**Background**

A rental firm hires out six-axis jointed robot arms for spot welding, press tending and handling castings. Its units change sites several times a year, run long shifts under operators who don't own them, and get hit. It wants a floor-standing heavy arm that comes back fit to hire again.

**Goals**

- Carry 270 kg at the tool flange, with 2,700 mm of reach from the turning axis to the wrist centre.
- Serve stations all round the base.
- Swing a full load through a quarter turn at full reach in 2.5 s.
- Return to a taught point within ±0.1 mm.
- Run 8,000 working hours at full load before a gear unit is replaced.
- Survive an overrun at the end of travel, loaded and at full speed, without loss of the main structure.
- Let a site technician renew the hardest-worked wrist cable without draining gears or parting the arm.

**Constraints**

- Volume: 300 a year.
- Mass: 1,550 kg at most, without the control cabinet.
- Base: within 1,100 × 1,100 mm, bolted to a concrete floor.
- Handling: fork truck with tines of 125 × 50 mm.
- Tool interface: ISO 9409-1-160-11-M10.
- Supply: three-phase 380 V, 10 kVA, through a separate cabinet.
- Protection: IP54 for the arm, IP67 for the wrist. Dust, weld spatter and coolant are normal.
- Cables must not hang where a load or fixture can snag them.
- Cost: about 45,000 dollars to build, without the cabinet.

The maker has general machining, sheet metal, welding, moulding, heat treatment, painting and assembly, and buys from foundries, forges, gear makers and electrical suppliers.

## Design

**What the load asks**

The payload weighs 270 × 9.81 = 2,650 N. I split the reach into 320 mm from the turning axis to the shoulder, 1,200 to the elbow, and a forearm of 1,160 set 210 above the elbow, which is 1,179 in a straight line. At full stretch, arm and payload together ask an estimated 13,750 N m of the shoulder. A level forearm asks about 5,200 N m of the elbow.

A 7,000 N m reducer at the shoulder covers half of that. A counterweight for the rest, 500 mm behind the axis, would weigh 6,700 / (9.81 × 0.5) = 1,370 kg and double the robot, so the mass limit rules it out. I use a nitrogen gas spring. Its 66 mm plunger at 117 bar gives 40 kN, rising to 45.6 kN at full reach, and on a 152 mm crank it acts at about 151 mm: 6,890 N m, of which I count on 6,700. The price is a crank that passes dead centre with the arm leaning back, where the spring helps little.

For the elbow I weigh a parallel link, with its motor down at the shoulder. That takes 88 kg of motor and reducer off the elbow and saves 88 × 9.81 × 1.2 = 1,040 N m. But it adds a long rod with two more bearings, and the rod closes off the space behind the arm, which has to serve stations too. The elbow drive stays on its axis.

**One arm, one side**

The lower arm stands on one side of the turret only. The other side is then free for motors 2 and 3 and the cable loops. The spring pushes about 200 mm outside the shoulder reducer's bearing and tilts it with some 9 kN m, out of the 15 it bears; turning at 6,800 N m adds 5.8, which leaves almost nothing. Each balancer pin is 60 mm thick in its boss and 40 in its bearing, where 48 kN × 14 mm bends it by 107 MPa.

All links turn on the bearings inside bought cycloidal reducers; only the tilting body has a ball bearing as well, on its free side. The cost aim decides this, since separate slewing bearings would need their own seats and seals. It also decides sand-cast structure. At 300 a year a pattern pays for itself, while welded boxes with this many bosses would need long fitting and stress relief. Base, turret, lower arm, elbow housing, forearm tube and tilting body are ductile iron, with 3 to 4 mm on machined faces. The wrist fork and its covers are A356, because each kilogram there costs up to 9.81 × 2.38 = 23 N m at the shoulder.

**Drives**

- Turn: 60 N m motor, 1:154, 3,920 N m reducer. The loaded arm holds 6.7 kJ at 100°/s, so its inertia is about 4,400 kg m². With the arm forward I limit the torque to 6,800 N m to spare the shoulder bearing. A quarter turn then takes 2 × √(1.57 × 4,400 / 6,800) = 2.0 s.
- Shoulder: the same motor, 1:250. It holds 60 × 250 × 0.78 = 11,700 N m.
- Elbow: 35 N m, 1:240. It holds 6,550 N m; the reducer is rated at 4,900.
- Roll: 8 N m, 1:231, rated at 1,400 N m.
- Bend: 8 N m, 1:228, rated at 1,225 N m. The payload at the flange asks 2,650 × 0.2 = 530, which leaves room for tools that stand out.
- Twist: 6.4 N m, 1:141, rated at 700 N m.

Motor 5 must lie behind the swing of the tilting body, 246 mm from the bend axis. One gear pair of 21:59 over that distance needs a wheel of 363 mm, and the fork is 304 high. An idler of 83 teeth bridges it. Motor 6 rides in the tilting body, so bend and twist don't disturb each other.

The gears are 42CrMo4, hobbed, induction-hardened and ground in the bore. They mesh at up to 10 m/s, so their flanks go out for grinding.

**Cables that twist inside**

The harness runs up the turning axis, which is why motor 1 stands 155 mm aside and its reducer is hollow. Robot cable takes 360° a metre, so ±180° needs 500 mm of free, plumb length. With the upper grommet on the turret's own boss there would be 348 mm: 517° a metre. A riser of 168 mm lifts the grommet and gives 516 mm, or 349° a metre. At shoulder and elbow the harness lies in a loop of conduit on the far side. It passes the roll axis through a second tube.

The lead to motor 6 bends most. It lies in three turns between a moulded tray and drum, with a plug at each end, under the far wrist cover. The gears are under the near one, so changing the lead spills no grease.

**Overruns**

To turn past 180° and still stop, a dog on a ring under the turret carries a lever along until it meets the connector box at 182°. The ring is clamped by four screws and slips in a crash. At the lowest friction it brakes with 12.7 kN m: 6,700 / 12,700 = 0.53 rad, or 30°, and the slots allow 32°. The ring is then set back.

Shoulder and elbow get polyurethane buffers of 84 × 38 × 30 that take 770 J each. Buffers for full speed have no room there.

**Floor, covers and seals**

The base stands on eight M24 anchors at radius 380. Peak shoulder torque, the spring and the overhang add up to some 30 kN m, which pulls the worst bolt with about 20 kN. Four S355 brackets, laser-cut and welded to feet, take the truck's tines. Their windows are 164 × 66, of which the side covers' screws leave 146 in width.

Flat covers are laser-cut S235. On cast faces they seal with closed-cell foam, which follows the surface; on machined faces with 1.5 mm NBR. One wrist cover pattern serves both cheeks.

**Assembly and service**

The turret gets its reducer and stop ring, then goes onto the base and is bolted from below. The cable tube follows, then the floor cover, riser, motors and lower arm. Elbow and wrist are built on benches. The spring is pinned in empty. The harness is fed through with its plugs on, and split grommets close round it. Then the nitrogen tank is fitted and the spring charged. Paired gauge holes at each joint give its zero.

**Check against the brief**

- Payload: met for holding. The worst places are 10,400 N m at the shoulder, reaching out backward, against 11,700, and 5,200 at the elbow against 6,550. That covers the drives; fatigue of the arm's castings, above all the A356 fork, has to be worked out before release.
- Reach: missed by 19 mm. The lengths add up to 2,699, but the shoulder stops 80° forward, which leaves 320 + 1,182 + 1,179 = 2,681 at the wrist centre. The flange reaches 200 further. The forearm tube has to grow by 20 mm, 320 + 1,182 + 1,198 = 2,700, which adds about 80 N m at the elbow and leaves it 9,300 hours. If the shoulder's stops for full speed cost part of the 80°, it must grow further.
- Stations all round: met, ±180°.
- Quarter turn: met by calculation at 6,800 N m, 2.0 s of 2.5. But the reducer's life allows only 4,600, which gives 2.45 s: too close to call until the inertia is worked out with the longer tube. If it fails, the reducer must grow.
- Repeatability: to be tested. Backlash of 0.24 mm in the first gear pair moves the flange 0.24 / 125 / 37 × 2,881 = 0.15 mm if a point is approached from both sides, so taught points need one approach.
- Life: at a mean of 7.5 rpm the elbow gives 12,000 × (4,900 / 5,200)^3.33 = 9,800 hours and the shoulder about 11,700 reaching forward. Reaching backward it gives 3,200: missed, so full payload only passes through there. With the load 250 mm beyond the flange the elbow drops to 6,650 hours, or 6,350 with the longer tube, also a miss. 8,000 hours there would take reducers of 9,300 N m at the shoulder and 5,300 at the elbow, heavier and dearer: does the buyer need them? Quarter turns without a pause give the turning axis 12,000 × (3,920 / 6,800)^3.33 = 1,900 hours: missed. The controller must hold them to 4,600 N m, for 8,600 hours at their slower mean of 6.1 rpm, and 13 kN m on the shoulder bearing. The three wrist axes depend on the mix of moves: to be tested.
- Overrun: the turning axis stops by calculation, to be tested; its harness then sees 411° a metre once and must be checked. Shoulder and elbow miss. Their buffers stop the loaded arm from 25 and 60°/s only, and above that the controller's two-channel limits must brake first. Roll, bend and twist have controller limits alone. Shoulder and elbow need crushable stops sized for full speed, which may cost travel and reach; the bend needs a buffer, as its flange meets the fork just past 120°. None of the changes in this list is in the model yet; all must be before it is released, the larger reducers if the buyer wants them. They need wider seats in turret, lower arm and elbow housing, so the answer can't come later.
- Wrist cable: met, as both its plugs lie under the far cover, apart from the gears.
- Mass: met as modelled, 1,382 kg. That leaves 168 for guards, stops and any larger reducers, to be checked once they are drawn.
- Base: met, about 910 × 980 mm over sockets and brackets. Anchors for the 20 kN have to be chosen to suit each site's concrete.
- Tines: met for size; the lift is to be tested.
- Tool flange: met in screws, dowel and diameters. The 100 mm pilot starts 4 mm below the face, so its hold on a tool's spigot is to be tested. The recess above it has to go.
- Supply: 380 V and 10 kVA are to be tested with the cabinet. Lifting at 90°/s, the shoulder alone takes 7,050 × 1.57 = 11 kW, so the controller must cap the drives' power.
- IP54 and IP67: to be tested. Spatter burns the plastic conduits and rubber hose, so their guards must shield them from it; the EPDM grommets swell in oily coolant and must become NBR.
- Snagging: missed. Most of the harness is inside, but the two conduit loops, the leads to motors 1 to 3 and the gas spring's hose lie outside and are the places to watch. They need steel guards, to be tested over the whole travel. A torn hose would leave 13,750 N m to a motor that holds 11,700, so a pressure switch must make the drives stop the arm while gas is left, then drop the shoulder's brake, which holds 70 × 250 = 17,500. That stop is to be tested with full load.
- Cost: not costed. Sand castings, laser-cut covers, the shared motor and cover, and the reducers' own bearings serve it, but the whole parts list must be priced against the 45,000 dollars.

design.py (build123d, millimetres) builds the pieces and their assembly, and ends with product, the parts list, where each made piece names the folder of its shop programs. Its other words: bodies: what moves as one, the first standing still; joins: how the copies of a body hold; joints: a tree, each at 0 in the pose drawn; stops: copies that meet at the end of a range; loops: pins that close a linkage; couples: gears, screws, belts and cables; followers: pushed along until they touch; cables: drawn only; order: each copy with the way it comes from, and how far; show: about six seconds of the product at work; stands: false if it is held, hung or bolted down; mounted: what a wall, door or bench holds; pushed: stays until it is moved on; yearly: how many are made in a year; spec: the ratings, loads, sizes and flows of such a product; turn: leaves its place by turning; drives: what moves each axis; tools: tool points with their payload. Part 1 of 5:

FILE: design.py
"""Six-axis heavy payload arm: 270 kg at the wrist, 2,700 mm of reach."""

import math
from collections import namedtuple
from functools import cache

from build123d import *


# ---------------------------------------------------------------- axes and pose
SHOULDER_X, SHOULDER_Z = 320, 640  # axis 2, from the floor under axis 1
ARM_LENGTH = 1200  # axis 2 to axis 3
ELBOW_OFFSET = 210  # axis 3 up to axis 4
FOREARM_LENGTH = 1160  # axis 3 to the wrist centre, along axis 4
FLANGE_X = 200  # wrist centre to the tool face
LEAN, PITCH = 35, 30  # the lower arm leans back, the forearm rises

FLOOR = Location()
ARM = Pos(SHOULDER_X, 0, SHOULDER_Z) * Rot(0, -LEAN, 0)  # z along the lower arm
ELBOW = ARM * Pos(0, 0, ARM_LENGTH) * Rot(0, LEAN - PITCH, 0)  # x along the forearm
WRIST = ELBOW * Pos(FOREARM_LENGTH, 0, ELBOW_OFFSET)

# ---------------------------------------------------------------- shop standards
STOCK = 4  # on the machined faces of castings
DRAFT = 1.5
LEAD_IN = 1  # chamfer of seats and spigots
PLAY = 0.04  # comes off a spigot or shaft that is located in a bore
CAST_PLAY = 0.06  # the same, where the bore is milled in a casting
SEAT_PLAY = 0.02  # goes onto the seat of a bought spigot: H7 on h7
PRESS, TUBE_PRESS, RING_PRESS = 0.05, 0.07, 0.015  # interference of a ground pin, a thin tube and a bearing's ring
SQUEEZE = 0.8  # what is left of the thickness of a gasket or O-ring
BUFFER = (84, 38, 30)  # a polyurethane stop: length, width, height. One size, which bears the loaded arm, serves all four places, and the front one stands out further for it
GROMMET_D, GROMMET_RIM = 76, 4  # the cored hole that the arm's bundle of cables passes, and the rim of the grommet in it
POINT = 118  # of a drill
Size = namedtuple("Size", "pitch clear head socket sunk")  # ISO 4762; clearance to ISO 273
METRIC = {3: Size(0.5, 3.4, 5.5, 2.5, 6), 4: Size(0.7, 4.5, 7, 3, 8), 5: Size(0.8, 5.5, 8.5, 4, 10), 6: Size(1, 6.6, 10, 5, 11), 8: Size(1.25, 9, 13, 6, 15),
          10: Size(1.5, 11, 16, 8, 18), 12: Size(1.75, 13.5, 18, 10, 20), 16: Size(2, 17.5, 24, 14, 26), 24: Size(3, 26, 36, 19, 40)}
Taper = namedtuple("Taper", "pitch length socket")  # DIN 906: a plug whose thread tapers 1:16, so that it wedges and seals in the mouth of its hole
TAPER = {8: Taper(1, 8, 4), 10: Taper(1, 8, 5), 20: Taper(1.5, 10, 10)}
DOWEL_LENGTH = {10: 30, 6: 20}
Diamond = namedtuple("Diamond", "shank head land")  # a diamond pin: the length of its round shank, the diameter of its head, and the width of the head's two lands
DIAMOND = {10: Diamond(10, 9.9, 1.5), 6: Diamond(10, 5.95, 1)}
DIAMOND_PRESS = 0.02  # p6 in H7, which keeps the pin from turning

# A set of like holes in a face. tap: thread size and its depth; sink: depth of the counterbore for a cap screw; pitch: of a fine thread.
Holes = namedtuple("Holes", "face spots d depth tap tap_depth sink sink_d reamed pitch", defaults=(0, 0, 0, 0, False, 0))
# A round seat whose floor is the face. It is cleared of metal to the height; the casting has a hole of cored across there.
Seat = namedtuple("Seat", "face d height cored bore", defaults=(0, False))


def top(z, x=0, y=0):
    return Plane((x, y, z), (1, 0, 0), (0, 0, 1))


def under(z, x=0, y=0):
    return Plane((x, y, z), (1, 0, 0), (0, 0, -1))


def near(y, x=0, z=0):
    """A face that looks to the robot's right. Its own axes are x and z."""
    return Plane((x, y, z), (1, 0, 0), (0, -1, 0))


def far(y, x=0, z=0):
    return Plane((x, y, z), (1, 0, 0), (0, 1, 0))


def front(x, y=0, z=0):
    return Plane((x, y, z), (0, 1, 0), (1, 0, 0))


def rear(x, y=0, z=0):
    return Plane((x, y, z), (0, 1, 0), (-1, 0, 0))


def polar(radius, angle):
    return radius * math.cos(math.radians(angle)), radius * math.sin(math.radians(angle))


def ring(circle, count, start=0):
    return [polar(circle / 2, start + 360 * k / count) for k in range(count)]


def corners(width, height):
    return [(sx * width / 2, sy * height / 2) for sx, sy in ((1, 1), (-1, 1), (-1, -1), (1, -1))]


def tapped(face, spots, size, depth, through=False):
    """Blind holes are drilled two and a half pitches deeper than their thread."""
    pitch = METRIC[size].pitch
    return Holes(face, spots, round(size - pitch + 0.01, 1), depth + (3 * pitch + 1 if through else math.ceil(2.5 * pitch)), size, depth + (2 * pitch if through else 0))


def ported(face, spots, size, depth):
    """Holes of this depth for taper plugs. Only the mouth is tapped."""
    pitch, length, _ = TAPER[size]
    return Holes(face, spots, size - pitch, depth, size, length + 2 * pitch + 0.5, pitch=pitch)


def clear(face, spots, size, depth, sink=0):
    return Holes(face, spots, METRIC[size].clear, depth + 1, sink=sink, sink_d=METRIC[size].sunk if sink else 0)


def reamed(face, spots, d, depth):
    return Holes(face, spots, d, depth, reamed=True)


def dowelled(face, spots, d=10):
    """Holes for dowels of 10 x 30 or 6 x 20, which stand half in each piece."""
    return reamed(face, spots, d, {10: 17, 6: 12}[d])


def gauge_hole(face):
    """Each joint has two, one on either link. They lie parallel when the axis is at zero, and only then does the mastering gauge enter both."""
    return reamed(face.offset(2), [(0, 0)], 6, 13)


def gland_taps(face, d=GROMMET_D):
    """For the flange that is screwed over a grommet of this diameter."""
    return tapped(face, ring(d + 18, 4, 45), 5, 10)


def outline(*points):
    """A flat face through corners (x, y), or (x, y, radius) where they are rounded."""
    path = []
    for before, here, after in zip(points[-1:] + points[:-1], points, points[1:] + points[:1]):
        at = Vector(here[:2])
        if len(here) < 3 or not here[2]:
            path.append([at])
            continue
        a, b = (Vector(before[:2]) - at).normalized(), (Vector(after[:2]) - at).normalized()
        half = math.acos(a.dot(b)) / 2
        run = here[2] / math.tan(half)
        path.append([at + a * run, at + (a + b).normalized() * (here[2] / math.sin(half) - here[2]), at + b * run])
    edges = []
    for corner, following in zip(path, path[1:] + path[:1]):
        edges += [Edge.make_three_point_arc(*corner)] if len(corner) > 1 else []
        edges += [Edge.make_line(corner[-1], following[0])] if (following[0] - corner[-1]).length > 1e-6 else []
    face = Face(Wire(edges))
    return face if face.normal_at().Z > 0 else -face


def oblong(x0, x1, y0, y1, r=0):
    return outline((x0, y0, r), (x1, y0, r), (x1, y1, r), (x0, y1, r))


def centred(size, r=0, x=0):
    return oblong(x - size[0] / 2, x + size[0] / 2, -size[1] / 2, size[1] / 2, r)


def disc(d, x=0, y=0):
    return Face(Wire.make_circle(d / 2, Plane((x, y, 0))))


def raised(face, shape, height, taper=0, mode=Mode.ADD):
    """Extrudes a flat shape from a face along its normal, or against it if the height is negative."""
    extrude(face * shape, abs(height), dir=face.z_dir * math.copysign(1, height), taper=taper, mode=mode)


def pocket(face, shape, height):
    raised(face, shape, height, mode=Mode.SUBTRACT)


def spun(face, *profile):
    """The solid that a profile of (radius, height) sweeps about the normal of a face."""
    return Solid.revolve(Plane(face.origin, face.x_dir, -face.y_dir) * outline(*profile), 360, Axis(face.origin, face.z_dir))


def turned(face, *profile, mode=Mode.ADD):
    add(spun(face, *profile), mode=mode)


def drill(*sets):
    """Cuts sets of holes, with their threads at the major diameter, counterbores and drill points."""
    for holes in sets:
        r, mouth = holes.d / 2, (holes.sink_d or holes.tap or holes.d) / 2
        step = holes.sink or holes.tap_depth
        wall = [(mouth, 0), (mouth, -step), (r, -step)] if step else [(r, 0)]
        tool = spun(Plane.XY, (0, 0), *wall, (r, -holes.depth), (0, -holes.depth - r / math.tan(math.radians(POINT / 2))))
        add([place * tool for place in places(holes)], mode=Mode.SUBTRACT)


def machine(*seats):
    """Cuts round seats. A bore has a lead-in at its mouth, which lies a cut's depth under the raw face."""
    for seat in seats:
        r, mouth = seat.d / 2, seat.height - STOCK
        wall = [(r, mouth - LEAD_IN), (r + LEAD_IN, mouth), (r + LEAD_IN, seat.height)] if seat.bore else [(r, seat.height)]
        turned(seat.face, (0, 0), (r, 0), *wall, (0, seat.height), mode=Mode.SUBTRACT)


def faced(face, d, cored=0, height=STOCK + 1):
    return Seat(face, d, height, cored)


def bored(face, d, depth, cored=0):
    """A bore of this depth under a machined face."""
    return Seat(face.offset(-depth), d, depth + STOCK, cored, True)


def seat_for(d):
    return round(d + SEAT_PLAY, 2)


def places(holes, frame=FLOOR, sunk=False):
    """Where each hole's mouth lies, or the floor of its counterbore."""
    return [frame * holes.face.location * Pos(x, y, -holes.sink * sunk) for x, y in holes.spots]


def seen_from(face, holes, frame=FLOOR):
    """The spots of a set of holes in the axes of another face, for the piece that is screwed to them."""
    return [(round(p.X, 4), round(p.Y, 4)) for p in (face.to_local_coords(place.position) for place in places(holes, frame))]


# ---------------------------------------------------------------- reducers and motors, by their mounting sizes
# A reducer's z = 0 is the face of its case that is bolted down, and +z points to its output face at z = out_z. kg: case, carrier, input shaft.
Reducer = namedtuple("Reducer", "name flange_d flange spigot_d spigot back out_d out_z bore case_circle case_count case_size sink kg")
REDUCERS = {
    1: Reducer("hollow cycloidal reducer 400C, 3920 N m, 1:37", 472, 48, 384, 8, 40, 380, 84, 132, 440, 24, 12, 13, (31, 72, 8)),
    2: Reducer("cycloidal reducer 700N, 7000 N m, 1:250", 380, 40, 326, 14, 65, 306, 105, 58, 352, 24, 12, 13, (18, 81, 3)),
    3: Reducer("cycloidal reducer 500N, 4900 N m, 1:240", 320, 30, 270, 14, 70, 250, 58, 58, 294, 24, 12, 13, (12, 40, 4.5)),
    4: Reducer("hollow cycloidal reducer 155C, 1470 N m, 1:77", 340, 70, 262, 8, 8, 284, 73, 94, 310, 12, 10, 0, (16, 19, 2.4)),
    5: Reducer("cycloidal reducer 125N, 1225 N m, 1:81", 221, 24, 182, 28, 24, 160, 56, 36, 202, 16, 8, 12, (4.5, 9, 0.5)),
    6: Reducer("cycloidal reducer 80N, 784 N m, 1:141", 190, 60, 140, 6, 6, 150, 68, 34, 172, 12, 8, 9, (6, 3.7, 0.3))}
UNIT_RATIO = {1: 37, 2: 250, 3: 240, 4: 77, 5: 81, 6: 141}

# A motor's z = 0 is its flange face, and its shaft points to +z: (diameter, length) of the plain part, then of the keyed end.
Motor = namedtuple("Motor", "name side length cap_side cap flange pilot_d circle size shaft end key o_ring kg")
SERVO = "AC servo motor {} kW 400 V, {} N m at standstill, {} N m peak, {} rpm, IP67, 24 V brake {} N m, absolute encoder, PTC thermal protector"
LARGE = Motor(SERVO.format(7.5, 60, 150, 4000, 70), 176, 350, 120, 88, 18, 114.3, 200, 12, (42, 75), (35, 38), 10, (108, 3), 44)
MEDIUM = LARGE._replace(name=SERVO.format(5.5, 35, 90, 4000, 45), length=295, kg=32)
SMALL = Motor(SERVO.format(2.5, 8, 24, 5000, 12), 100, 240, 66, 42, 10, 95, 115, 6, (24, 22), (19, 23), 6, (90, 2.5), 8.7)
SHORT = SMALL._replace(name=SERVO.format(2, 6.4, 19, 5000, 12), length=190, kg=6.5)
PILOT = 3  # how far a motor's pilot stands out
MOTORS = {1: LARGE, 2: LARGE, 3: MEDIUM, 4: SMALL, 5: SMALL, 6: SHORT}

# Spur gears: module, teeth, face width.
# They are hobbed in quenched and tempered steel, and their skin is hardened by induction. At the joints' top speeds they mesh at 8.1, 9.7 and 10 m/s, so their flanks are
# then ground to ISO 1328 grade 6. The shop has no machine for that: they go out to a gear grinder, and are hobbed here without his stock.
Gear = namedtuple("Gear", "module teeth width")
PINION_1, GEAR_1 = Gear(2.5, 24, 40), Gear(2.5, 100, 34)
PINION_4, GEAR_4 = Gear(2, 20, 24), Gear(2, 60, 22)
PINION_5, IDLER_5, GEAR_5 = Gear(2, 21, 24), Gear(2, 83, 16), Gear(2, 59, 16)
BACKLASH = 0.12  # off each tooth, 0.24 a mesh. All plays of pilots and axle together take 0.08 of that, and ISO/TR 10064-2 asks for 0.14 at most.


def centres(a, b):
    return a.module * (a.teeth + b.teeth) / 2


def case_spots(axis):
    unit = REDUCERS[axis]
    return ring(unit.case_circle, unit.case_count, 180 / unit.case_count)


def pilot_depth(motor):
    """A motor's seat has room for an O-ring between its floor and the pilot."""
    return round(PILOT + SQUEEZE * motor.o_ring[1], 1)


def motor_spots(motor, turn=0):
    return ring(motor.circle, 4, 45 + turn)


# ---------------------------------------------------------------- base
BASE_TOP, PLATE_TOP, PLATE_UNDER = 228, 36, 8
PLATE_D, PLATE_SIDE, FOOT_R, FOOT_FROM, FOOT_TO = 700, 358, 418, 27, 60  # the feet span these angles from the x axis
NECK_R, CONE_R, BASE_WALL, BASE_DECK = 195, 281, 26, 35
SIDE_Y, SIDE_HALF, SIDE_Z, LOBE_TOP = 296, 105, 110, 222  # the side boxes, and the middle of their covers
BOX_REAR, BOX_FRONT, BOX_HALF, BOX_UNDER, BOX_TOP, BOX_FLOOR = -498, -283, 166, 16, 283, 222  # the connector box
NOTCH_REAR, NOTCH_HALF = -440, 92
SIDE_COVER, SIDE_WINDOW = (202, 134), (150, 86)
PANEL, PANEL_WINDOW, PANEL_Z = (300, 190), (250, 140), 125
BRACKET_X, BRACKET_Y, BRACKET_PAD, BRACKET_TAB = 200, 286, 46, 68  # where the tab of a fork bracket stands, and its width
FOOT_HOLES, FOOT_SPAN = [(-26, -18), (-26, 18)], (-54, 12)  # from that tab
BOX_PAD_X, BOX_PAD_Y = -438, BOX_HALF + 7
TUBE_1_D, TUBE_1_RUN, TUBE_1_BORE, TUBE_1_FLANGE = 88, 85, 76, 118
SKIRT_D, MOUTH_Z, MOUTH_R = 84, 120, 3  # under its flange the cable tube goes on as a skirt, which keeps the harness on axis 1 down to a rounded mouth
CARRIER_PILOT, CARRIER_RECESS = 212, 6  # on reducers 1 and 4
BULKHEAD_X, BULKHEAD, BULKHEAD_HOLE = -290, 20, 88  # the wall in the connector box that holds the harness
DRAIN_R, DRAIN_ANGLE, DRAIN_Z = 162, 45, 208  # the grease of axis 1 runs out through the carrier and the neck
STOP_SHEET = 25  # the ring and the lever that stop axis 1 lie in one plane, under the case of reducer 1
LEVER_X, LEVER_Z = -395, BASE_TOP + REDUCERS[1].out_z - REDUCERS[1].flange - STOP_SHEET  # the lever's pivot
LEVER_BORE, LEVER_SOCKET = 40, 10  # the boss takes the foot of the lever's bush this deep
MARK_X = 18  # the zero mark of axis 1 and its gauge holes


def four(x, y):
    return [(sx * x, sy * y) for sx in (1, -1) for sy in (1, -1)]


DECK_UNDER = under(BASE_TOP - BASE_DECK)
ANCHORS = Holes(top(PLATE_TOP), [p for angle in (33, 49) for p in four(*polar(380, angle))], 25, PLATE_TOP + 1)  # M24 floor bolts; their washers clear the brackets' feet
FLOOR_DOWELS = reamed(top(PLATE_TOP), four(*polar(392, 41)), 10, PLATE_TOP + STOCK + 1)
BASE_BOLTS = clear(DECK_UNDER, ring(290, 16, 11.25), 16, BASE_DECK + STOCK)
BRACKET_TAPS = tapped(top(BRACKET_PAD), [p for x, y in FOOT_HOLES for p in four(BRACKET_X + x, BRACKET_Y + y)], 12, 26)
SIDE_TAPS = [tapped(face, corners(SIDE_COVER[0] - 22, SIDE_COVER[1] - 22), 6, 12) for face in (near(-SIDE_Y, 0, SIDE_Z), far(SIDE_Y, 0, SIDE_Z))]
PANEL_TAPS = tapped(rear(BOX_REAR, 0, PANEL_Z), corners(PANEL[0] - 24, PANEL[1] - 24) + [(0, s * (PANEL[1] / 2 - 12)) for s in (1, -1)], 6, 11)
BOX_PAD_TAPS = [tapped(face, [(0, 30), (0, -30)], 10, 14) for face in (near(-BOX_PAD_Y, BOX_PAD_X, 106), far(BOX_PAD_Y, BOX_PAD_X, 106))]
TUBE_1_TAPS = tapped(DECK_UNDER, ring(TUBE_1_FLANGE - 11, 4, 0), 5, 10)
FLOOR_COVER_D, FLOOR_WINDOW = 560, 510
FLOOR_COVER_TAPS = tapped(under(PLATE_UNDER + STOCK), ring(FLOOR_COVER_D - 24, 8, 22.5), 6, 11)
BULKHEAD_FACE = rear(BULKHEAD_X, 0, 110)
BULKHEAD_TAPS = gland_taps(BULKHEAD_FACE, BULKHEAD_HOLE)
EARTH_BAR, EARTH_BAR_FACE = (12, 116, 12), rear(BULKHEAD_X, -100, 118)
EARTH_BAR_TAPS = tapped(EARTH_BAR_FACE, [(0, 51), (0, -51)], 6, 11)
DRAIN_FACE = Plane((*polar(214, DRAIN_ANGLE), DRAIN_Z), z_dir=(*polar(1, DRAIN_ANGLE), 0))
DRAIN_TAP = ported(DRAIN_FACE, [(0, 0)], 10, 218 - DRAIN_R)
DRAIN_HOLE = Holes(top(BASE_TOP), [polar(DRAIN_R, DRAIN_ANGLE)], 8, BASE_TOP - DRAIN_Z)
LEVER_TAP = tapped(top(LEVER_Z - LEVER_SOCKET, LEVER_X), [(0, 0)], 16, 25)
BASE_DOWEL = dowelled(top(BASE_TOP), [(145, 0)])
BASE_HOLES = [ANCHORS, FLOOR_DOWELS, BASE_BOLTS, BRACKET_TAPS, *SIDE_TAPS, PANEL_TAPS, *BOX_PAD_TAPS, TUBE_1_TAPS, FLOOR_COVER_TAPS, BULKHEAD_TAPS, EARTH_BAR_TAPS, DRAIN_TAP, DRAIN_HOLE, LEVER_TAP, BASE_DOWEL,
              gauge_hole(near(8 - SIDE_Y, MARK_X, 200))]
BASE_UNDER_SEATS = [faced(under(0), 2 * FOOT_R + 20, FLOOR_COVER_D), faced(FLOOR_COVER_TAPS.face, FLOOR_COVER_D + 4, FLOOR_WINDOW - 16), faced(DECK_UNDER, 330, TUBE_1_D - 10)]
BASE_TOP_SEATS = [faced(top(BASE_TOP), 2 * NECK_R + 10, TUBE_1_D - 10), bored(top(BASE_TOP), seat_for(CARRIER_PILOT), CARRIER_RECESS, TUBE_1_D - 10),
                  bored(top(BASE_TOP - CARRIER_RECESS), TUBE_1_D, BASE_DECK - CARRIER_RECESS + 1, TUBE_1_D)]
LEVER_SEATS = [faced(top(LEVER_Z, LEVER_X), 80), bored(top(LEVER_Z, LEVER_X), LEVER_BORE, LEVER_SOCKET)]


def foot(sx, sy):
    return outline(*[(sx * x, sy * y, r) for x, y, r in ((*polar(300, FOOT_FROM - 2), 0), (*polar(FOOT_R + 3, FOOT_FROM), 22), (*polar(FOOT_R + 12, 43.5), 300),
                                                        (*polar(FOOT_R + 3, FOOT_TO), 22), (*polar(300, FOOT_TO + 2), 0))])


@cache
def base_skin():
    with BuildPart() as skin:
        with BuildSketch() as plate:
            Circle(PLATE_D / 2)
            Rectangle(400, 2 * PLATE_SIDE)
            add([foot(sx, sy) for sx, sy in four(1, 1)])
        raised(top(PLATE_UNDER), plate.face(), PLATE_TOP - PLATE_UNDER)
        for sx, sy in four(1, 1):
            raised(top(PLATE_UNDER), foot(sx, sy), -PLATE_UNDER - STOCK)
        turned(top(0), (0, 20), (CONE_R + 30, 20), (CONE_R + 30, PLATE_TOP + 1), (CONE_R, PLATE_TOP + 2, 20), (NECK_R - 2, BASE_TOP + STOCK), (0, BASE_TOP + STOCK))
        with BuildPart() as lobe:
            raised(top(PLATE_TOP - 6), oblong(-SIDE_HALF - 2, SIDE_HALF + 2, -SIDE_Y + 4, SIDE_Y - 4, 36), LOBE_TOP - PLATE_TOP + 6, DRAFT)
            fillet(lobe.edges().group_by(Axis.Z)[-1], 8)
        raised(near(SIDE_Y), oblong(-SIDE_HALF, SIDE_HALF, PLATE_TOP - 8, SIDE_Z + SIDE_COVER[1] / 2 + 4, 8), 2 * SIDE_Y)
        with BuildPart() as box:
            raised(top(BOX_UNDER), oblong(BOX_REAR, -150, -BOX_HALF, BOX_HALF, 8), BOX_FLOOR - BOX_UNDER)
            raised(top(BOX_FLOOR), outline((BOX_REAR, -BOX_HALF, 8), (BOX_FRONT, -BOX_HALF, 14), (BOX_FRONT, -NOTCH_HALF, 14), (NOTCH_REAR, -NOTCH_HALF, 50),
                                           (NOTCH_REAR, NOTCH_HALF, 50), (BOX_FRONT, NOTCH_HALF, 14), (BOX_FRONT, BOX_HALF, 14), (BOX_REAR, BOX_HALF, 8)), BOX_TOP - BOX_FLOOR)
            fillet(box.edges().group_by(Axis.Z)[-1], 4)
            raised(near(BOX_PAD_Y), oblong(BOX_PAD_X - 17, BOX_PAD_X + 17, 38, 152, 6), 2 * BOX_PAD_Y)
        for sx, sy in four(1, 1):
            raised(top(PLATE_TOP - 4), oblong(sx * (BRACKET_X + FOOT_SPAN[0] - 6), sx * (BRACKET_X + FOOT_SPAN[1] - 12), sy * (BRACKET_Y - 38), sy * (BRACKET_Y + 38), 8), BRACKET_PAD - PLATE_TOP + 4)
        raised(DRAIN_FACE, disc(24), -24)
        raised(top(LEVER_Z + STOCK, LEVER_X), disc(72), BOX_FLOOR - 2 - LEVER_Z - STOCK, -3)
    return skin.part


@cache
def base_room():
    """What the core leaves open: the cone, the side boxes and the connector box."""
    deck, wall = BASE_TOP - BASE_DECK - STOCK, 20
    with BuildPart() as room:
        turned(top(0), (0, -50), (CONE_R - BASE_WALL - 4, -50), (CONE_R - BASE_WALL, PLATE_TOP - 6, 30), (NECK_R - 8, deck, 14), (TUBE_1_D / 2 - STOCK, deck),
               (TUBE_1_D / 2 - STOCK, BASE_TOP + 40), (0, BASE_TOP + 40))
        raised(near(SIDE_Y + 30, 0, SIDE_Z), oblong(-SIDE_WINDOW[0] / 2, SIDE_WINDOW[0] / 2, -SIDE_WINDOW[1] / 2, SIDE_WINDOW[1] / 2, 16), 2 * SIDE_Y + 60)
        raised(near(SIDE_Y - 22), oblong(-SIDE_HALF + 18, SIDE_HALF - 18, PLATE_TOP - 4, deck - 4, 20), 2 * SIDE_Y - 44)
        for side in (1, -1):
            raised(top(deck - 30), oblong(-78, 78, side * (NECK_R + 12), side * (SIDE_Y - 26), 20), LOBE_TOP - deck + 30 - wall)
        raised(top(BOX_UNDER + wall), outline((BOX_REAR + 18, -BOX_HALF + wall, 10), (-250, -BOX_HALF + wall, 20), (-215, -60, 20), (-215, 60, 20), (-250, BOX_HALF - wall, 20),
                                              (BOX_REAR + 18, BOX_HALF - wall, 10)), BOX_FLOOR - BOX_UNDER - 2 * wall - 2)
        raised(top(96), oblong(-300, -190, wall + 1 - BOX_HALF, BOX_HALF - wall - 1, 20), BOX_FLOOR - wall - 99)
        raised(front(-260), oblong(-100, 100, BOX_UNDER + wall + 4, deck - 12, 20), 110)
        for side in (1, -1):
            raised(top(BOX_FLOOR - 30), oblong(BOX_REAR + 20, BOX_FRONT - wall, side * (NOTCH_HALF + wall), side * (BOX_HALF - wall - 1), 10), BOX_TOP - BOX_FLOOR + 30 - wall)
        raised(top(BOX_FLOOR - 30), oblong(BOX_REAR + 19, NOTCH_REAR - wall, -130, 130, 8), BOX_TOP - BOX_FLOOR + 29 - wall)
        raised(rear(BOX_REAR + 30, 0, PANEL_Z), oblong(-PANEL_WINDOW[0] / 2, PANEL_WINDOW[0] / 2, -PANEL_WINDOW[1] / 2, PANEL_WINDOW[1] / 2, 16), 60)
        pocket(BULKHEAD_FACE, oblong(-BOX_HALF, BOX_HALF, -110, 100) - disc(BULKHEAD_HOLE), -BULKHEAD)
        raised(top(BOX_FLOOR - wall, LEVER_X), disc(56), -14, 10, Mode.SUBTRACT)  # under the lever's screw
    return room.part


def make_base():
    with BuildPart() as base:
        add(base_skin())
        add(base_room(), mode=Mode.SUBTRACT)
        machine(*BASE_UNDER_SEATS, *BASE_TOP_SEATS, *LEVER_SEATS)
        drill(*BASE_HOLES)
    return base.part


# ---------------------------------------------------------------- turret
# At full reach, with 46 kN between the balancer's pins and the peak torque of axis 1, no corner of it passes 130 MPa over 6 mm, and the web's root swings by 60 MPa either way.
TURRET_UNDER, TURRET_R, DOME_TOP = BASE_TOP + REDUCERS[1].out_z, 236, 457
MOTOR_1_ANGLE, MOTOR_1_Z = 170, 500
MOTOR_1_AT = polar(centres(PINION_1, GEAR_1), MOTOR_1_ANGLE)
TUBE_1_BOSS, SEAL_1_TOP, SEAL_1 = 480, 466, (TUBE_1_RUN, 110, 12)  # DIN 3760
UPRIGHT_NEAR, UPRIGHT_FAR, UPRIGHT_R, MOTOR_WALL = -140, 20, 192, 30
COLUMN_NEAR, COLUMN_FAR, COLUMN_REAR, COLUMN_TOP = -160, -88, -62, 656
REAR_PIN, PIN_BOSS_Y, PIN_D, PIN_DEPTH = (-279, 463), -318, 60, 60
STOP_ANGLE, STOP_R, STOP_Y = -13.5, 219, -88  # the face of the buffer that stops the lower arm in front
MARK_PAD_Y, MARK_PAD_Z = -246, 375
GEAR_ROOM_R = REDUCERS[1].spigot_d / 2 - STOCK
WEB_WALL, WEB_WINDOW, BLEND = 26, (64, 202, 452), 12  # the far wall that closes the web to a box, and the core's window in it (diameter, x, z)
TANK_Y, TANK_Z, TANK_FOOT = TURRET_R + 3, 350, (86, 20)  # the pads for the balancer's nitrogen tank, and where its screws lie
EAR_Z, EARS = 458, [(-300, -166), (SHOULDER_X, UPRIGHT_FAR + 20)]  # two ears hold the casting in its fixture

REDUCER_1_FACE, REDUCER_2_FACE = under(TURRET_UNDER), near(UPRIGHT_NEAR, SHOULDER_X, SHOULDER_Z)
MOTOR_1_FACE, MOTOR_2_FACE = top(MOTOR_1_Z, *MOTOR_1_AT), far(UPRIGHT_FAR, SHOULDER_X, SHOULDER_Z)
TURRET_PAD, TURRET_PAD_SIZE = top(SHOULDER_Z + UPRIGHT_R, SHOULDER_X, -66), (88, 104)  # a jack of its fixture bears on this, and the lower arm swings over its corners
PINION_ROOM = 121  # how deep the cored room of pinion 1 goes under the motor's face
WEB_FACET = Plane((TURRET_R - 3, -36, 330), z_dir=(0.2, -0.72, -0.66))
REAR_PIN_FACE = near(PIN_BOSS_Y, *REAR_PIN)
STOP_FACE = Plane(Pos(SHOULDER_X, STOP_Y, SHOULDER_Z) * Rot(0, -STOP_ANGLE, 0) * Pos(STOP_R, 0, -BUFFER[2]))
REDUCER_1_TAPS = tapped(REDUCER_1_FACE, case_spots(1), 12, 26)
REDUCER_2_TAPS = tapped(REDUCER_2_FACE, case_spots(2), 12, 26)
MOTOR_1_TAPS = tapped(MOTOR_1_FACE, motor_spots(LARGE, MOTOR_1_ANGLE), 12, 20)
MOTOR_2_TAPS = tapped(MOTOR_2_FACE, motor_spots(LARGE), 12, 20)
GREASE_1 = ported(top(DOME_TOP + 1), [polar(125, angle) for angle in (28, 100)], 10, 45)
GREASE_2 = ported(MOTOR_2_FACE.offset(-2), ring(292, 4), 10, MOTOR_WALL + 5)
EAR_HOLES = clear(top(EAR_Z + 20), EARS, 8, 20)
MARK_PAD_TAPS = tapped(near(MARK_PAD_Y, -24, MARK_PAD_Z), corners(18, 18), 5, 10)
TURRET_MARK_TAPS = tapped(near(MARK_PAD_Y, MARK_X, MARK_PAD_Z), [(-8, 6), (8, 6)], 4, 8)
BUFFER_SPOTS = [(-28, 0), (28, 0)]
STOP_TAPS = tapped(STOP_FACE, [(y, x) for x, y in BUFFER_SPOTS], 6, 12)
PIN_LOCK, REAR_BOSS_R, FRONT_BOSS_R = 13, 54, 50  # a set screw bears on each pin from below, this far from the face of its boss
REAR_LOCK_TAP = tapped(under(REAR_PIN[1] - REAR_BOSS_R - 2, REAR_PIN[0], PIN_BOSS_Y + PIN_LOCK), [(0, 0)], 8, REAR_BOSS_R + 2 - PIN_D / 2, through=True)
COLUMN_TAPS = tapped(top(COLUMN_TOP, -28, -146), [(-14, 0), (14, 0)], 8, 14)  # for a block that narrows the range of the shoulder; two screws blank them
OUTRIGGER_FACE = Plane((-133, -240, 424), (4, 3, 0), (3, -4, 0))
OUTRIGGER_TAPS = tapped(OUTRIGGER_FACE, corners(16, 16), 5, 8)
HOSE_HOLE = Holes(Plane(OUTRIGGER_FACE.location * Pos(50, 88, -2)), [(0, 0)], 25, 32)  # the balancer's hose passes it
TANK_TAPS = tapped(far(TANK_Y, 0, TANK_Z), four(*TANK_FOOT), 8, 16)
RISER_TAPS = tapped(top(TUBE_1_BOSS), ring(140, 2, 45), 5, 10)
TURRET_DOWELS = [dowelled(REDUCER_1_FACE, [(REDUCERS[1].case_circle / 2, 0)]), dowelled(REDUCER_2_FACE, [(0, REDUCERS[2].case_circle / 2)])]
TURRET_HOLES = [REDUCER_1_TAPS, REDUCER_2_TAPS, MOTOR_1_TAPS, MOTOR_2_TAPS, GREASE_1, GREASE_2, MARK_PAD_TAPS, TURRET_MARK_TAPS, STOP_TAPS, COLUMN_TAPS, REAR_LOCK_TAP, OUTRIGGER_TAPS, HOSE_HOLE, TANK_TAPS, EAR_HOLES,
                RISER_TAPS, *TURRET_DOWELS, gauge_hole(near(MARK_PAD_Y, MARK_X, MARK_PAD_Z - 14)), gauge_hole(front(SHOULDER_X + UPRIGHT_R - 1, UPRIGHT_NEAR + 14, SHOULDER_Z))]
PIN_CORE = PIN_D - 2 * STOCK
TURRET_UNDER_SEATS = [faced(REDUCER_1_FACE, 2 * TURRET_R + 10, 2 * GEAR_ROOM_R), bored(REDUCER_1_FACE, seat_for(REDUCERS[1].spigot_d), 10, 2 * GEAR_ROOM_R)]
TURRET_TOP_SEATS = [faced(MOTOR_1_FACE, 238, 100), bored(MOTOR_1_FACE, seat_for(LARGE.pilot_d), pilot_depth(LARGE), 100), faced(top(TUBE_1_BOSS), 128, 92),
                    *[faced(top(TUBE_1_BOSS, *spot), 30) for spot in RISER_TAPS.spots], bored(top(TUBE_1_BOSS), SEAL_1[1], TUBE_1_BOSS - SEAL_1_TOP + SEAL_1[2], 92)]
TURRET_NEAR_SEATS = [faced(REDUCER_2_FACE, 2 * UPRIGHT_R + 6, 320), bored(REDUCER_2_FACE, seat_for(REDUCERS[2].spigot_d), 16, 320), faced(REAR_PIN_FACE, 120, PIN_CORE),
                     bored(REAR_PIN_FACE, PIN_D, PIN_DEPTH, PIN_CORE)]
TURRET_FAR_SEATS = [faced(MOTOR_2_FACE, 250, 100), bored(MOTOR_2_FACE, seat_for(LARGE.pilot_d), pilot_depth(LARGE), 100)]


@cache
def turret_skin():
    x, z = SHOULDER_X, SHOULDER_Z
    with BuildPart() as skin:
        turned(top(0), (0, TURRET_UNDER - STOCK), (TURRET_R, TURRET_UNDER - STOCK), (TURRET_R, 404, 72), (100, DOME_TOP, 220), (0, DOME_TOP))
        # the web, cut away in front to a facet and blended into the dome; on it the upright that carries reducer 2, and the column behind that
        dome = skin.part
        with BuildPart() as web:
            raised(near(UPRIGHT_FAR - 4), outline((110, 326), (TURRET_R - 3, 326), (x + 132, z - 134), (x, z), (160, z + 90), (110, z - 6)), UPRIGHT_FAR - 8 - UPRIGHT_NEAR)
            split(bisect_by=WEB_FACET, keep=Keep.BOTTOM)
        fillet(new_edges(dome, web.part, combined=skin.part), BLEND)
        turned(near(0, x, z), (0, -UPRIGHT_FAR - STOCK), (121, -UPRIGHT_FAR - STOCK), (123, -UPRIGHT_FAR + 2), (UPRIGHT_R - 6, -UPRIGHT_FAR + 2, 22),
               (UPRIGHT_R, -UPRIGHT_NEAR + STOCK), (0, -UPRIGHT_NEAR + STOCK))
        with BuildPart():
            add(dome)
            with BuildPart() as column:
                raised(top(380), oblong(COLUMN_REAR, 170, COLUMN_NEAR, COLUMN_FAR, 26), COLUMN_TOP - 380)
                fillet(column.edges().group_by(Axis.Z)[-1], 5)
            fillet(edges(Select.NEW), 6)
        raised(near(COLUMN_FAR - 5), outline((96, COLUMN_TOP - 8), (96, COLUMN_TOP), (118, COLUMN_TOP, 30), (144, COLUMN_TOP + 42), (150, COLUMN_TOP - 8)), COLUMN_FAR - 9 - UPRIGHT_NEAR)  # its top runs into the rim
        # the outrigger for the balancer's rear pin
        with BuildPart() as outrigger:
            raised(near(-90), outline((-30, 630), (-333, 488, 44), (-333, 414, 36), (-262, 408), (-248, 392), (-206, 392), (-202, 380), (-30, 380)), 215)
            raised(top(360), outline((-20, -96), (-196, -96, 60), (-338, -232, 30), (-338, -303), (-222, -303, 20), (-20, -150)), 300, mode=Mode.INTERSECT)
            fillet([edge for edge in outrigger.edges() if edge.length > 200 and edge.center().Z > 520 and edge.center().Y < -150], 10)
        turned(REAR_PIN_FACE, (0, STOCK), (REAR_BOSS_R, STOCK), (REAR_BOSS_R + 3, -75), (0, -75))
        raised(OUTRIGGER_FACE, oblong(-16, 16, -16, 16, 4), -8)
        raised(OUTRIGGER_FACE, outline((-100, -28, 3), (-46, -28), (-46, 14), (-72, 14, 3)), -8)  # the gusset under the boss
        # pads: motor 1, cable tube, grease holes, zero mark, tank, ears, stop
        raised(MOTOR_1_FACE.offset(STOCK), oblong(-90, 90, -90, 90, 26).rotate(Axis.Z, MOTOR_1_ANGLE), 372 - MOTOR_1_Z - STOCK)
        raised(top(TUBE_1_BOSS + STOCK), disc(126), -44)
        raised(top(TUBE_1_BOSS + STOCK), oblong(-80, 80, -12, 12, 10).rotate(Axis.Z, 45), -40)
        for spot in GREASE_1.spots:
            raised(GREASE_1.face, disc(28, *spot), -30)
        raised(near(MARK_PAD_Y, 0, MARK_PAD_Z), oblong(-46, 44, -21, 21, 5), -60)
        turned(near(MARK_PAD_Y, 49, MARK_PAD_Z + 2), (0, 6), (12, 6, 3), (13, -50), (0, -50))
        for x_foot in (TANK_FOOT[0], -TANK_FOOT[0]):
            raised(TANK_TAPS.face, centred((28, 2 * TANK_FOOT[1] + 28), 6, x_foot), -46)
        for ear, turn in zip(EARS, (-45, -90)):
            raised(top(EAR_Z, *ear), oblong(-14, 40, -14, 14, 12).rotate(Axis.Z, turn), 20)
        raised(TURRET_PAD, centred(TURRET_PAD_SIZE, 10), -14)
        raised(Plane(STOP_FACE.location * Pos(0, -BUFFER[0] / 2 - 2) * Rot(90, 0, 0)), outline((-54, 0), (BUFFER[1] / 2 + 1, 0, 2), (-6, -42, 6), (-64, -58)), -BUFFER[0] - 4)
        turned(REDUCER_2_FACE, (0, STOCK), (UPRIGHT_R + 4, STOCK), (UPRIGHT_R + 6, 44), (0, 44), mode=Mode.SUBTRACT)
    return skin.part

@cache
def turret_room():
    """The gear rooms of axes 1 and 2, and the pockets that lighten the far side."""
    with BuildPart() as room:
        turned(top(0), (0, 280), (GEAR_ROOM_R, 280), (GEAR_ROOM_R, 392, 30), (134, 429, 30), (46, 436, 6), (46, 514), (0, 514))
        turned(MOTOR_1_FACE, (0, 30), (50, 30), (50, -22), (66, -34, 10), (66, -PINION_ROOM, 20), (0, -PINION_ROOM))
        turned(REDUCER_2_FACE, (0, 40), (160, 40), (160, UPRIGHT_NEAR - UPRIGHT_FAR + MOTOR_WALL, 24), (50, UPRIGHT_NEAR - UPRIGHT_FAR + MOTOR_WALL),
               (50, UPRIGHT_NEAR - UPRIGHT_FAR - 30), (0, UPRIGHT_NEAR - UPRIGHT_FAR - 30))
        raised(REAR_PIN_FACE.offset(30), disc(PIN_CORE), -130)
        with BuildPart():  # the pockets stop at the dome and at the upright's rim
            raised(far(COLUMN_FAR + 10), oblong(COLUMN_REAR + 24, 104, -COLUMN_TOP + 24, -420, 20), COLUMN_NEAR + 10 - COLUMN_FAR)
            with BuildPart():
                raised(near(-80), outline((-76, 586, 16), (-256, 503, 20), (-256, 430, 16), (-200, 410, 16), (-76, 404)), 190)
                raised(top(380), outline((-60, -70), (-270, -70), (-270, -236, 10), (-205, -266, 20), (-60, -157)), 260, mode=Mode.INTERSECT)
            turned(top(0), (0, 300), (TURRET_R + 3, 300), (TURRET_R + 3, 406, 74), (100, DOME_TOP + 3, 220), (0, DOME_TOP + 3), mode=Mode.SUBTRACT)
        with BuildPart() as web:  # the web is a box with round corners
            raised(near(UPRIGHT_FAR - 4 - WEB_WALL), outline((136, 446, 16), (240, 378, 22), (318, 440, 14), (222, 470, 150), (136, 570, 12)), 110)
            split(bisect_by=WEB_FACET.offset(-WEB_WALL), keep=Keep.BOTTOM)
            fillet(web.faces().filter_by(Axis.Y).edges(), 8)
            raised(near(UPRIGHT_FAR + 26), disc(*WEB_WINDOW), 60)
    return room.part


def make_turret():
    with BuildPart() as turret:
        add(turret_skin())
        add(turret_room(), mode=Mode.SUBTRACT)
        machine(*TURRET_UNDER_SEATS, *TURRET_TOP_SEATS, *TURRET_NEAR_SEATS, *TURRET_FAR_SEATS)
        drill(*TURRET_HOLES)
    return turret.part


# ---------------------------------------------------------------- lower arm (z along it, from axis 2)
ARM_FACE, ARM_EDGE, ARM_WALL = -340, -298, 20  # y of the flat outer face, and of the edges that its bevels run to
HUB_R, HUB_OUTER, HUB_INNER, HUB_SEAT = 183, -290, -188, UPRIGHT_NEAR - REDUCERS[2].out_z
HEAD_R, HEAD_INNER, HEAD_SEAT, POCKET_FLOOR, POCKET_R = 160, -215, -236, -262, 128
STEP_ANGLE, STEP_FOOT, STEP_TOP = 53.5, 155, 193  # the step from the hub's face up to the outer face: its direction and distances from axis 2
CRANK_R, CRANK_ANGLE = 152, -15
FRONT_PIN = polar(CRANK_R, CRANK_ANGLE)
SHOULDER_CLEAR, ELBOW_CLEAR = STOP_R - BUFFER[1] / 2, 232  # the far side keeps this far from the two axes
KEYHOLE = (14, 1064, 62)
# along the arm: z, x of the rear edge, of the rear crease, of the front crease and of the front edge
BEVEL_ROWS = [(20, -215, -172, 188, 207), (300, -141, -94, 167, 196), (520, -102, -50, 154, 188), (720, -90, -36, 145, 181), (920, -108, -55, 136, 174), (1090, -145, -98, 126, 168),
              (1230, -182, -146, 118, 163), (1390, -235, -200, 110, 158)]
# the far side: z, y at the front edge, at x = 50, and behind the rear edge
FAR_ROWS = [(10, -18, -22, -92), (260, -32, -36, -104), (520, -52, -58, -122), (700, -67, -92, -142), (860, -85, -158, -168), (1020, -122, -168, -172), (1180, -160, -172, -176)]
ARM_PADS = [(40, 922, 140, 3, (-21, 19)), (59, 510, 134, -6.5, (-23, 17))]  # x, z, length, turn, holes along it
PAD_Y, LUG_AT, LUG_Y = ARM_FACE - 7, (40, 290), ARM_FACE - 44
ARM_DATUM = -42
CABLE_WINDOWS = [far(ARM_DATUM, 62, 312), far(-72, 96, 790)]
ELBOW_STOP_ANGLE = -49.5  # where the buffer meets the pad on the elbow housing, 1.5 degrees past the range
LUG_BACK_ANGLE, LUG_INNER, ELBOW_BUFFER_R, ELBOW_BUFFER_Y = -70, 169, 202, -162  # the back of that buffer's lug stops the elbow's way up
REAR_STOP_LEAN, REAR_STOP_R, REAR_STOP_Y = 61.5, 326, -117  # a buffer on the arm's back meets the top of the turret's column
NOTCH_Y = STOP_Y - BUFFER[0] / 2 - 5  # the notch in the arm's front edge passes over the turret's buffer and ends on it

HUB_FACE, HEAD_FACE = near(HUB_OUTER), near(POCKET_FLOOR, 0, ARM_LENGTH)
FRONT_PIN_FACE = near(PIN_BOSS_Y, *FRONT_PIN)
HUB_CIRCLE, HUB_PITCH, HUB_PLUG = 272, 11.25, 16  # 32 places: the crank covers seven, and one takes a grease plug
HUB_BOLTS = clear(HUB_FACE, [polar(HUB_CIRCLE / 2, (k + 0.5) * HUB_PITCH) for k in range(3, 28) if k != HUB_PLUG], 12, HUB_SEAT - HUB_OUTER + STOCK, 13)
CLUSTERS = (85, 205, 325)
HEAD_OUTER_BOLTS = clear(HEAD_FACE, [polar(101, middle + 12 * k) for middle in CLUSTERS for k in range(-4, 5)], 10, HEAD_SEAT - POCKET_FLOOR + STOCK)
HEAD_INNER_BOLTS = clear(HEAD_FACE, [polar(76, middle + 24 * k) for middle in CLUSTERS for k in (-1, 0, 1)], 12, HEAD_SEAT - POCKET_FLOOR + STOCK)
HUB_GREASE = ported(HUB_FACE, [polar(HUB_CIRCLE / 2, (HUB_PLUG + 0.5) * HUB_PITCH)], 20, HUB_SEAT - HUB_OUTER + 1)
HEAD_GREASE = ported(HEAD_FACE, [(0, 0)], 20, HEAD_SEAT - POCKET_FLOOR + 1)
PAD_TAPS = tapped(near(PAD_Y), [(x + polar(s, turn)[0], z + polar(s, turn)[1]) for x, z, _, turn, along in ARM_PADS for s in along], 8, ARM_FACE - PAD_Y + ARM_WALL, through=True)
FRONT_LOCK_TAP = tapped(under(FRONT_PIN[1] - FRONT_BOSS_R - 1, FRONT_PIN[0], PIN_BOSS_Y + PIN_LOCK), [(0, 0)], 8, FRONT_BOSS_R + 1 - PIN_D / 2, through=True)
ARM_STOP_FACE = Plane(Pos(0, ELBOW_BUFFER_Y, ARM_LENGTH) * Rot(0, -ELBOW_STOP_ANGLE, 0) * Pos(ELBOW_BUFFER_R, 0, -BUFFER[2]) * Rot(0, 0, 90))
REAR_STOP_FACE = Plane(Pos(0, REAR_STOP_Y, 0) * Rot(0, REAR_STOP_LEAN - 180, 0) * Pos(REAR_STOP_R, 0, SHOULDER_Z - COLUMN_TOP - BUFFER[2]))
ARM_STOP_TAPS = [tapped(face, BUFFER_SPOTS, 6, 12) for face in (REAR_STOP_FACE, ARM_STOP_FACE)]
BOND_TAP = tapped(far(ARM_DATUM, 152, 290), [(0, 0)], 6, 11)  # for the earth wire
LUG_TAP = tapped(near(LUG_Y), [LUG_AT], 16, 28)._replace(depth=ARM_FACE + ARM_WALL + 4 - LUG_Y)  # for a lifting eye; drilled through for a fixture screw
LUG_PAD_TAPS = tapped(near(ARM_FACE - 12, *LUG_AT), corners(72, 56), 6, 12)
KEYHOLE_PAD = near(POCKET_FLOOR - 10, 24, 1056)
KEYHOLE_TAPS = tapped(KEYHOLE_PAD, [(-22, -4), (22, 4)], 6, 11)
WINDOW_TAPS = [gland_taps(window) for window in CABLE_WINDOWS]
ARM_DOWELS = [dowelled(far(HUB_SEAT), [(-100, 0)]), dowelled(far(HEAD_SEAT, 0, ARM_LENGTH), [polar(76, -145)])]
ARM_HOLES = [HEAD_INNER_BOLTS, HUB_GREASE, HEAD_GREASE, PAD_TAPS, LUG_TAP, LUG_PAD_TAPS, FRONT_LOCK_TAP, *ARM_STOP_TAPS, BOND_TAP, KEYHOLE_TAPS, *WINDOW_TAPS, *ARM_DOWELS,
             gauge_hole(front(204, HUB_INNER - 14)), gauge_hole(rear(-HEAD_R, HEAD_INNER - 14, ARM_LENGTH))]
ARM_NEAR_SEATS = [faced(near(LUG_Y, *LUG_AT), 90), faced(HEAD_FACE, 2 * POCKET_R - 20), faced(FRONT_PIN_FACE, 110, PIN_CORE), bored(FRONT_PIN_FACE, PIN_D, PIN_DEPTH, PIN_CORE)]
ARM_FAR_SEATS = [Seat(far(HUB_SEAT), seat_for(REDUCERS[2].out_d), 14), Seat(far(HEAD_SEAT, 0, ARM_LENGTH), seat_for(REDUCERS[3].out_d), 14)]


def step_plane(inset=0):
    """The slope that leads from the hub's face up to the outer face; its normal points away from the metal."""
    run, rise, (x, z) = STEP_TOP - STEP_FOOT, HUB_OUTER - ARM_FACE, polar(1, STEP_ANGLE)
    return Plane((x * STEP_FOOT, HUB_OUTER, z * STEP_FOOT), z_dir=(-x * rise, -run, -z * rise)).offset(-inset)


def buffer_lug(strike, back, outer):
    """The side view of a lug at the elbow. Its buffer's face lies at the angle strike, and its back at the angle back."""
    seat = [tuple(Vector(r, -BUFFER[2]).rotate(Axis.Z, strike))[:2] for r in (LUG_INNER, outer)]
    return outline(*seat, polar(outer, back), polar(LUG_INNER, back))


def arm_body(inset=0):
    """The beam of the lower arm, or with an inset the room in it."""
    (_, *low), (z1, rear1, *_), (z3, rear3, *_) = BEVEL_ROWS[0], BEVEL_ROWS[1], BEVEL_ROWS[3]
    head = HEAD_R - inset
    with BuildPart() as body:
        with BuildSketch() as side:
            with BuildLine():
                back = ThreePointArc((rear1 - 9 + inset, z1 - 30), (rear3 + inset, z3), (polar(head, 197)[0], ARM_LENGTH + polar(head, 197)[1]))
                crown = ThreePointArc(back @ 1, (0, ARM_LENGTH + head), (polar(head, 2)[0], ARM_LENGTH + polar(head, 2)[1]))
                Polyline(crown @ 1, (low[3] - inset, 0), (rear1 - 9 + inset, 0), back @ 0)
            make_face()
        raised(near(ARM_FACE + inset, 0, 0), side.face(), ARM_FACE + inset)
        # the two bevels, the slope of the head, and the step at the shoulder
        for edge, crease, out in ((1, 2, -1), (4, 3, 1)):
            sections = []
            for row in BEVEL_ROWS:
                run, rise = row[edge] - row[crease], ARM_EDGE - ARM_FACE
                a, b = (row[crease] - 0.3 * run - out * inset * 0.6, ARM_FACE - 0.3 * rise + inset * 0.8), (row[edge] + 0.8 * run - out * inset * 0.6, ARM_EDGE + 0.8 * rise + inset * 0.8)
                sections.append(Wire.make_polygon([(*a, row[0]), (*b, row[0]), (b[0] + out * 40, a[1] - 10, row[0])]))
            add(Solid.make_loft(sections), mode=Mode.SUBTRACT)
        split(bisect_by=Plane((0, ARM_FACE + inset, 965), z_dir=(0, -1, 0.12)), keep=Keep.BOTTOM)
        split(bisect_by=step_plane(inset), keep=Keep.BOTTOM)
        if not inset:  # the rim of the head is bevelled off
            turned(Plane((0, -332, ARM_LENGTH), (1, 0, 0), (0, -1, 0.25)), (HEAD_R - 38, 14), (HEAD_R + 1, -22), (HEAD_R + 30, -22), (HEAD_R + 30, 14), mode=Mode.SUBTRACT)
        split(bisect_by=Plane((polar(STEP_FOOT + inset, STEP_ANGLE)[0], 0, polar(STEP_FOOT + inset, STEP_ANGLE)[1]), z_dir=(polar(1, STEP_ANGLE)[0], 0, polar(1, STEP_ANGLE)[1])), keep=Keep.TOP)
        # the far side, and the room that turret and elbow housing need there
        add(Solid.make_loft([Wire.make_polygon([(230, a - inset, z), (150, a - inset - 1, z), (50, b - inset, z), (-180, c - inset, z), (-180, 30, z), (230, 30, z)])
                             for z, a, b, c in FAR_ROWS]), mode=Mode.SUBTRACT)
        split(bisect_by=far(ARM_DATUM - inset), keep=Keep.BOTTOM)
        pocket(far(HEAD_INNER - inset, 0, ARM_LENGTH), disc(2 * (ELBOW_CLEAR + inset)), 250)
        turned(far(-148 - inset, 0, ARM_LENGTH), (0, 0), (ELBOW_CLEAR + inset - 3, 0), (ELBOW_CLEAR + inset + 72, 48), (0, 48), mode=Mode.SUBTRACT)
        pocket(far(HUB_INNER - inset), disc(2 * (SHOULDER_CLEAR + inset)), 250)
        pocket(near(NOTCH_Y - inset), outline((45 - inset, 111), (94 - 0.6 * inset, 233 + inset, 6), (230, 221 + inset), (230, 0), (45 - inset, 0)), -150)
        pocket(front(130), outline((HUB_INNER - inset, -10), (0, -10), (0, 190 + inset), (-112 - inset, 190 + inset), (HUB_INNER - inset, 70 + inset)), 100)
        pocket(REAR_STOP_FACE.offset(-inset), oblong(180 - REAR_STOP_R, 200, HUB_INNER - inset - REAR_STOP_Y, 200), 150)
        if not inset:  # the long edges are rounded, but for the two soft creases of the far side
            fillet([edge for edge in body.edges() if edge.length > 600 and not (40 < edge.center().X < 160 and edge.center().Y > -100)], 16)
    return body.part


@cache
def arm_skin():
    with BuildPart() as skin:
        add(arm_body())
        with BuildSketch() as hub:
            Circle(HUB_R)
            add(outline(polar(HUB_R - 1, 170), (-108, 296), (150, 120), (203, 60), (205, -12, 120), polar(HUB_R - 1, -34), (0, 0)))
        with BuildPart() as boss:
            raised(near(HUB_INNER), hub.face(), HUB_INNER - HUB_OUTER)
            fillet(boss.edges().group_by(Axis.Y)[0], 5)
        turned(FRONT_PIN_FACE, (0, STOCK), (FRONT_BOSS_R, STOCK), (FRONT_BOSS_R + 3, HUB_OUTER - PIN_BOSS_Y - 70), (0, HUB_OUTER - PIN_BOSS_Y - 70))
        # the seats of the two reducers, and the keyhole pocket over the elbow's screws
        turned(far(HUB_SEAT), (0, STOCK), (REDUCERS[2].out_d / 2 - STOCK, STOCK), (REDUCERS[2].out_d / 2 - STOCK, 10), (163, 14), (167, 70), (0, 70), mode=Mode.SUBTRACT)
        pocket(FRONT_PIN_FACE.offset(STOCK), disc(PIN_CORE), 2 - PIN_DEPTH - STOCK)
        pocket(near(HUB_INNER), outline((-166, 30), (-100, 272, 10), (16, 186), (0, 30)) - disc(2 * HUB_R), 76)
        turned(far(HEAD_SEAT, 0, ARM_LENGTH), (0, STOCK), (REDUCERS[3].out_d / 2 - STOCK, STOCK), (REDUCERS[3].out_d / 2 - STOCK, 10), (129, 14), (130, 30), (0, 30), mode=Mode.SUBTRACT)
        with BuildSketch(mode=Mode.PRIVATE) as keyhole:
            add([disc(2 * POCKET_R - 8), disc(2 * KEYHOLE[2] - 6, KEYHOLE[0], KEYHOLE[1] - ARM_LENGTH)])
            fillet([v for v in keyhole.vertices() if v.Y < -60 and abs(v.Y - KEYHOLE[1] + ARM_LENGTH) > 1], 70)
        raised(HEAD_FACE.offset(STOCK), keyhole.face(), 90, -3, Mode.SUBTRACT)
        raised(KEYHOLE_PAD, oblong(-32, 32, -9, 9, 8).rotate(Axis.Z, 10), -8)
        # on the far side: the seats of two buffers, and the rims of the cable windows
        raised(near(HEAD_INNER - 5, 0, ARM_LENGTH), buffer_lug(ELBOW_STOP_ANGLE, LUG_BACK_ANGLE, ELBOW_CLEAR + 6), HEAD_INNER - 5 - ELBOW_BUFFER_Y - BUFFER[0] / 2 - 1)
        raised(REAR_STOP_FACE, centred((BUFFER[0] + 4, BUFFER[1] + 4), 6), -30)
        for window in CABLE_WINDOWS:
            raised(window, disc(GROMMET_D + 32), -64)
        # pads for cable brackets, the plugged core hole, and the lifting lug
        for x, z, length, turn, _ in ARM_PADS:
            raised(near(ARM_FACE + 2, x, z), oblong(-length / 2, length / 2, -17, 17, 10).rotate(Axis.Z, turn), ARM_FACE + 2 - PAD_Y, 8)
        raised(near(ARM_FACE - 1, 30, 404), oblong(-30, 30, -50, 50, 26), -4, 10, Mode.SUBTRACT)
        raised(near(ARM_FACE + 2, *LUG_AT), oblong(-44, 44, -36, 36, 10), 14, 4)
        raised(near(ARM_FACE - 10, *LUG_AT), oblong(-31, 31, -26, 26, 10), ARM_FACE - 10 - LUG_Y + STOCK, 4)
    return skin.part


@cache
def arm_room():
    """The core runs the length of the beam, and is printed through the keyhole and the two cable windows."""
    with BuildPart() as room:
        add(arm_body(ARM_WALL))
        pocket(near(0, 0, ARM_LENGTH), disc(2 * HEAD_R - 4), 400)
        pocket(near(0), disc(2 * HUB_R + 4), 400)
        raised(near(POCKET_FLOOR - 8, *KEYHOLE[:2]), outline((-44, -26), (0, -66, 44), (46, -28)), 110)
        for window in CABLE_WINDOWS:
            raised(window.offset(32), disc(GROMMET_D), -140)
    return room.part


def make_lower_arm():
    with BuildPart() as arm:
        add(arm_skin())
        add(arm_room(), mode=Mode.SUBTRACT)
        machine(*ARM_NEAR_SEATS, *ARM_FAR_SEATS)
        drill(HUB_BOLTS, HEAD_OUTER_BOLTS, *ARM_HOLES)
    return arm.part


# ---------------------------------------------------------------- elbow housing (x along the forearm, from axis 3)
ELBOW_NEAR, ELBOW_FAR, ELBOW_R, ELBOW_FRONT, ELBOW_WALL = HEAD_SEAT + REDUCERS[3].out_z, 100, 162, 285, 14
COLLAR_R = REDUCERS[4].flange_d / 2
# x, half width, z under, z over, fullness (2 is an ellipse)
ELBOW_ROWS = [(-230, 138, 50, 324, 2.6), (-120, 145, 30, 344, 2.6), (0, 153, 6, 362, 2.5), (110, 161, 4, 374, 2.3), (200, 167, 22, 378, 2.1), (ELBOW_FRONT + STOCK, COLLAR_R, 40, 380, 2)]
REAR_X, REAR_TILT, REAR_ROUND = -134, 17, 54  # the rear face: where axis 4 meets it, its slope and its edge
GEAR_CASE_D, ELBOW_WINDOW, ELBOW_COVER = 282, 136, 178  # motor 4 comes out through the window
MOTOR_4_DROP = centres(PINION_4, GEAR_4)
SLOT_R, SLOT_FROM, SLOT_TO, SLOT_Y, SLOT_DEPTH = 203, 27, 60, -205, 33  # the curved pocket in the pad that stops the elbow
ENTRY_FACE = far(172, -20, 230)  # where the harness enters
EXIT_FACE, EXIT_D = far(172, 100, 230), 40  # where the cables of motor 3 leave again
DOG_ANGLE = LUG_BACK_ANGLE + 360 - 141.5  # the buffer on the dog meets the lower arm 1.5 degrees past the range
DOG_R, DOG_Y = LUG_INNER + BUFFER[1] / 2, -166  # its buffer lies along the axis, behind the head of the lower arm
DOG_FACE = Plane(Pos(0, DOG_Y, 0) * Rot(0, -DOG_ANGLE, 0) * Pos(DOG_R, 0, -BUFFER[2]) * Rot(0, 0, 90))
PORT_4 = 9  # how far behind the front face the grease plugs of axis 4 lie

REDUCER_3_FACE, MOTOR_3_FACE, ELBOW_FACE = near(ELBOW_NEAR), far(ELBOW_FAR), front(ELBOW_FRONT, 0, ELBOW_OFFSET)
ELBOW_REAR = Plane((REAR_X, 0, ELBOW_OFFSET), (0, 1, 0), (-polar(1, REAR_TILT)[0], 0, polar(1, REAR_TILT)[1]))
ELBOW_UNDER_LUG = Plane(Pos(227, -40, -25) * Rot(0, 205, 0))
ELBOW_TOP_LUG = Plane(Pos(226, 0, ELBOW_OFFSET) * Rot(38, 0, 0) * Pos(0, 0, 194))
REDUCER_3_TAPS = tapped(REDUCER_3_FACE, case_spots(3), 12, 26)
MOTOR_3_TAPS = tapped(MOTOR_3_FACE, motor_spots(MEDIUM), 12, 20)
REDUCER_4_TAPS = tapped(ELBOW_FACE, case_spots(4), 10, 23)
GREASE_3 = ported(MOTOR_3_FACE.offset(-6), corners(208, 40), 10, MOTOR_WALL - 1)
ELBOW_DATUM = -172
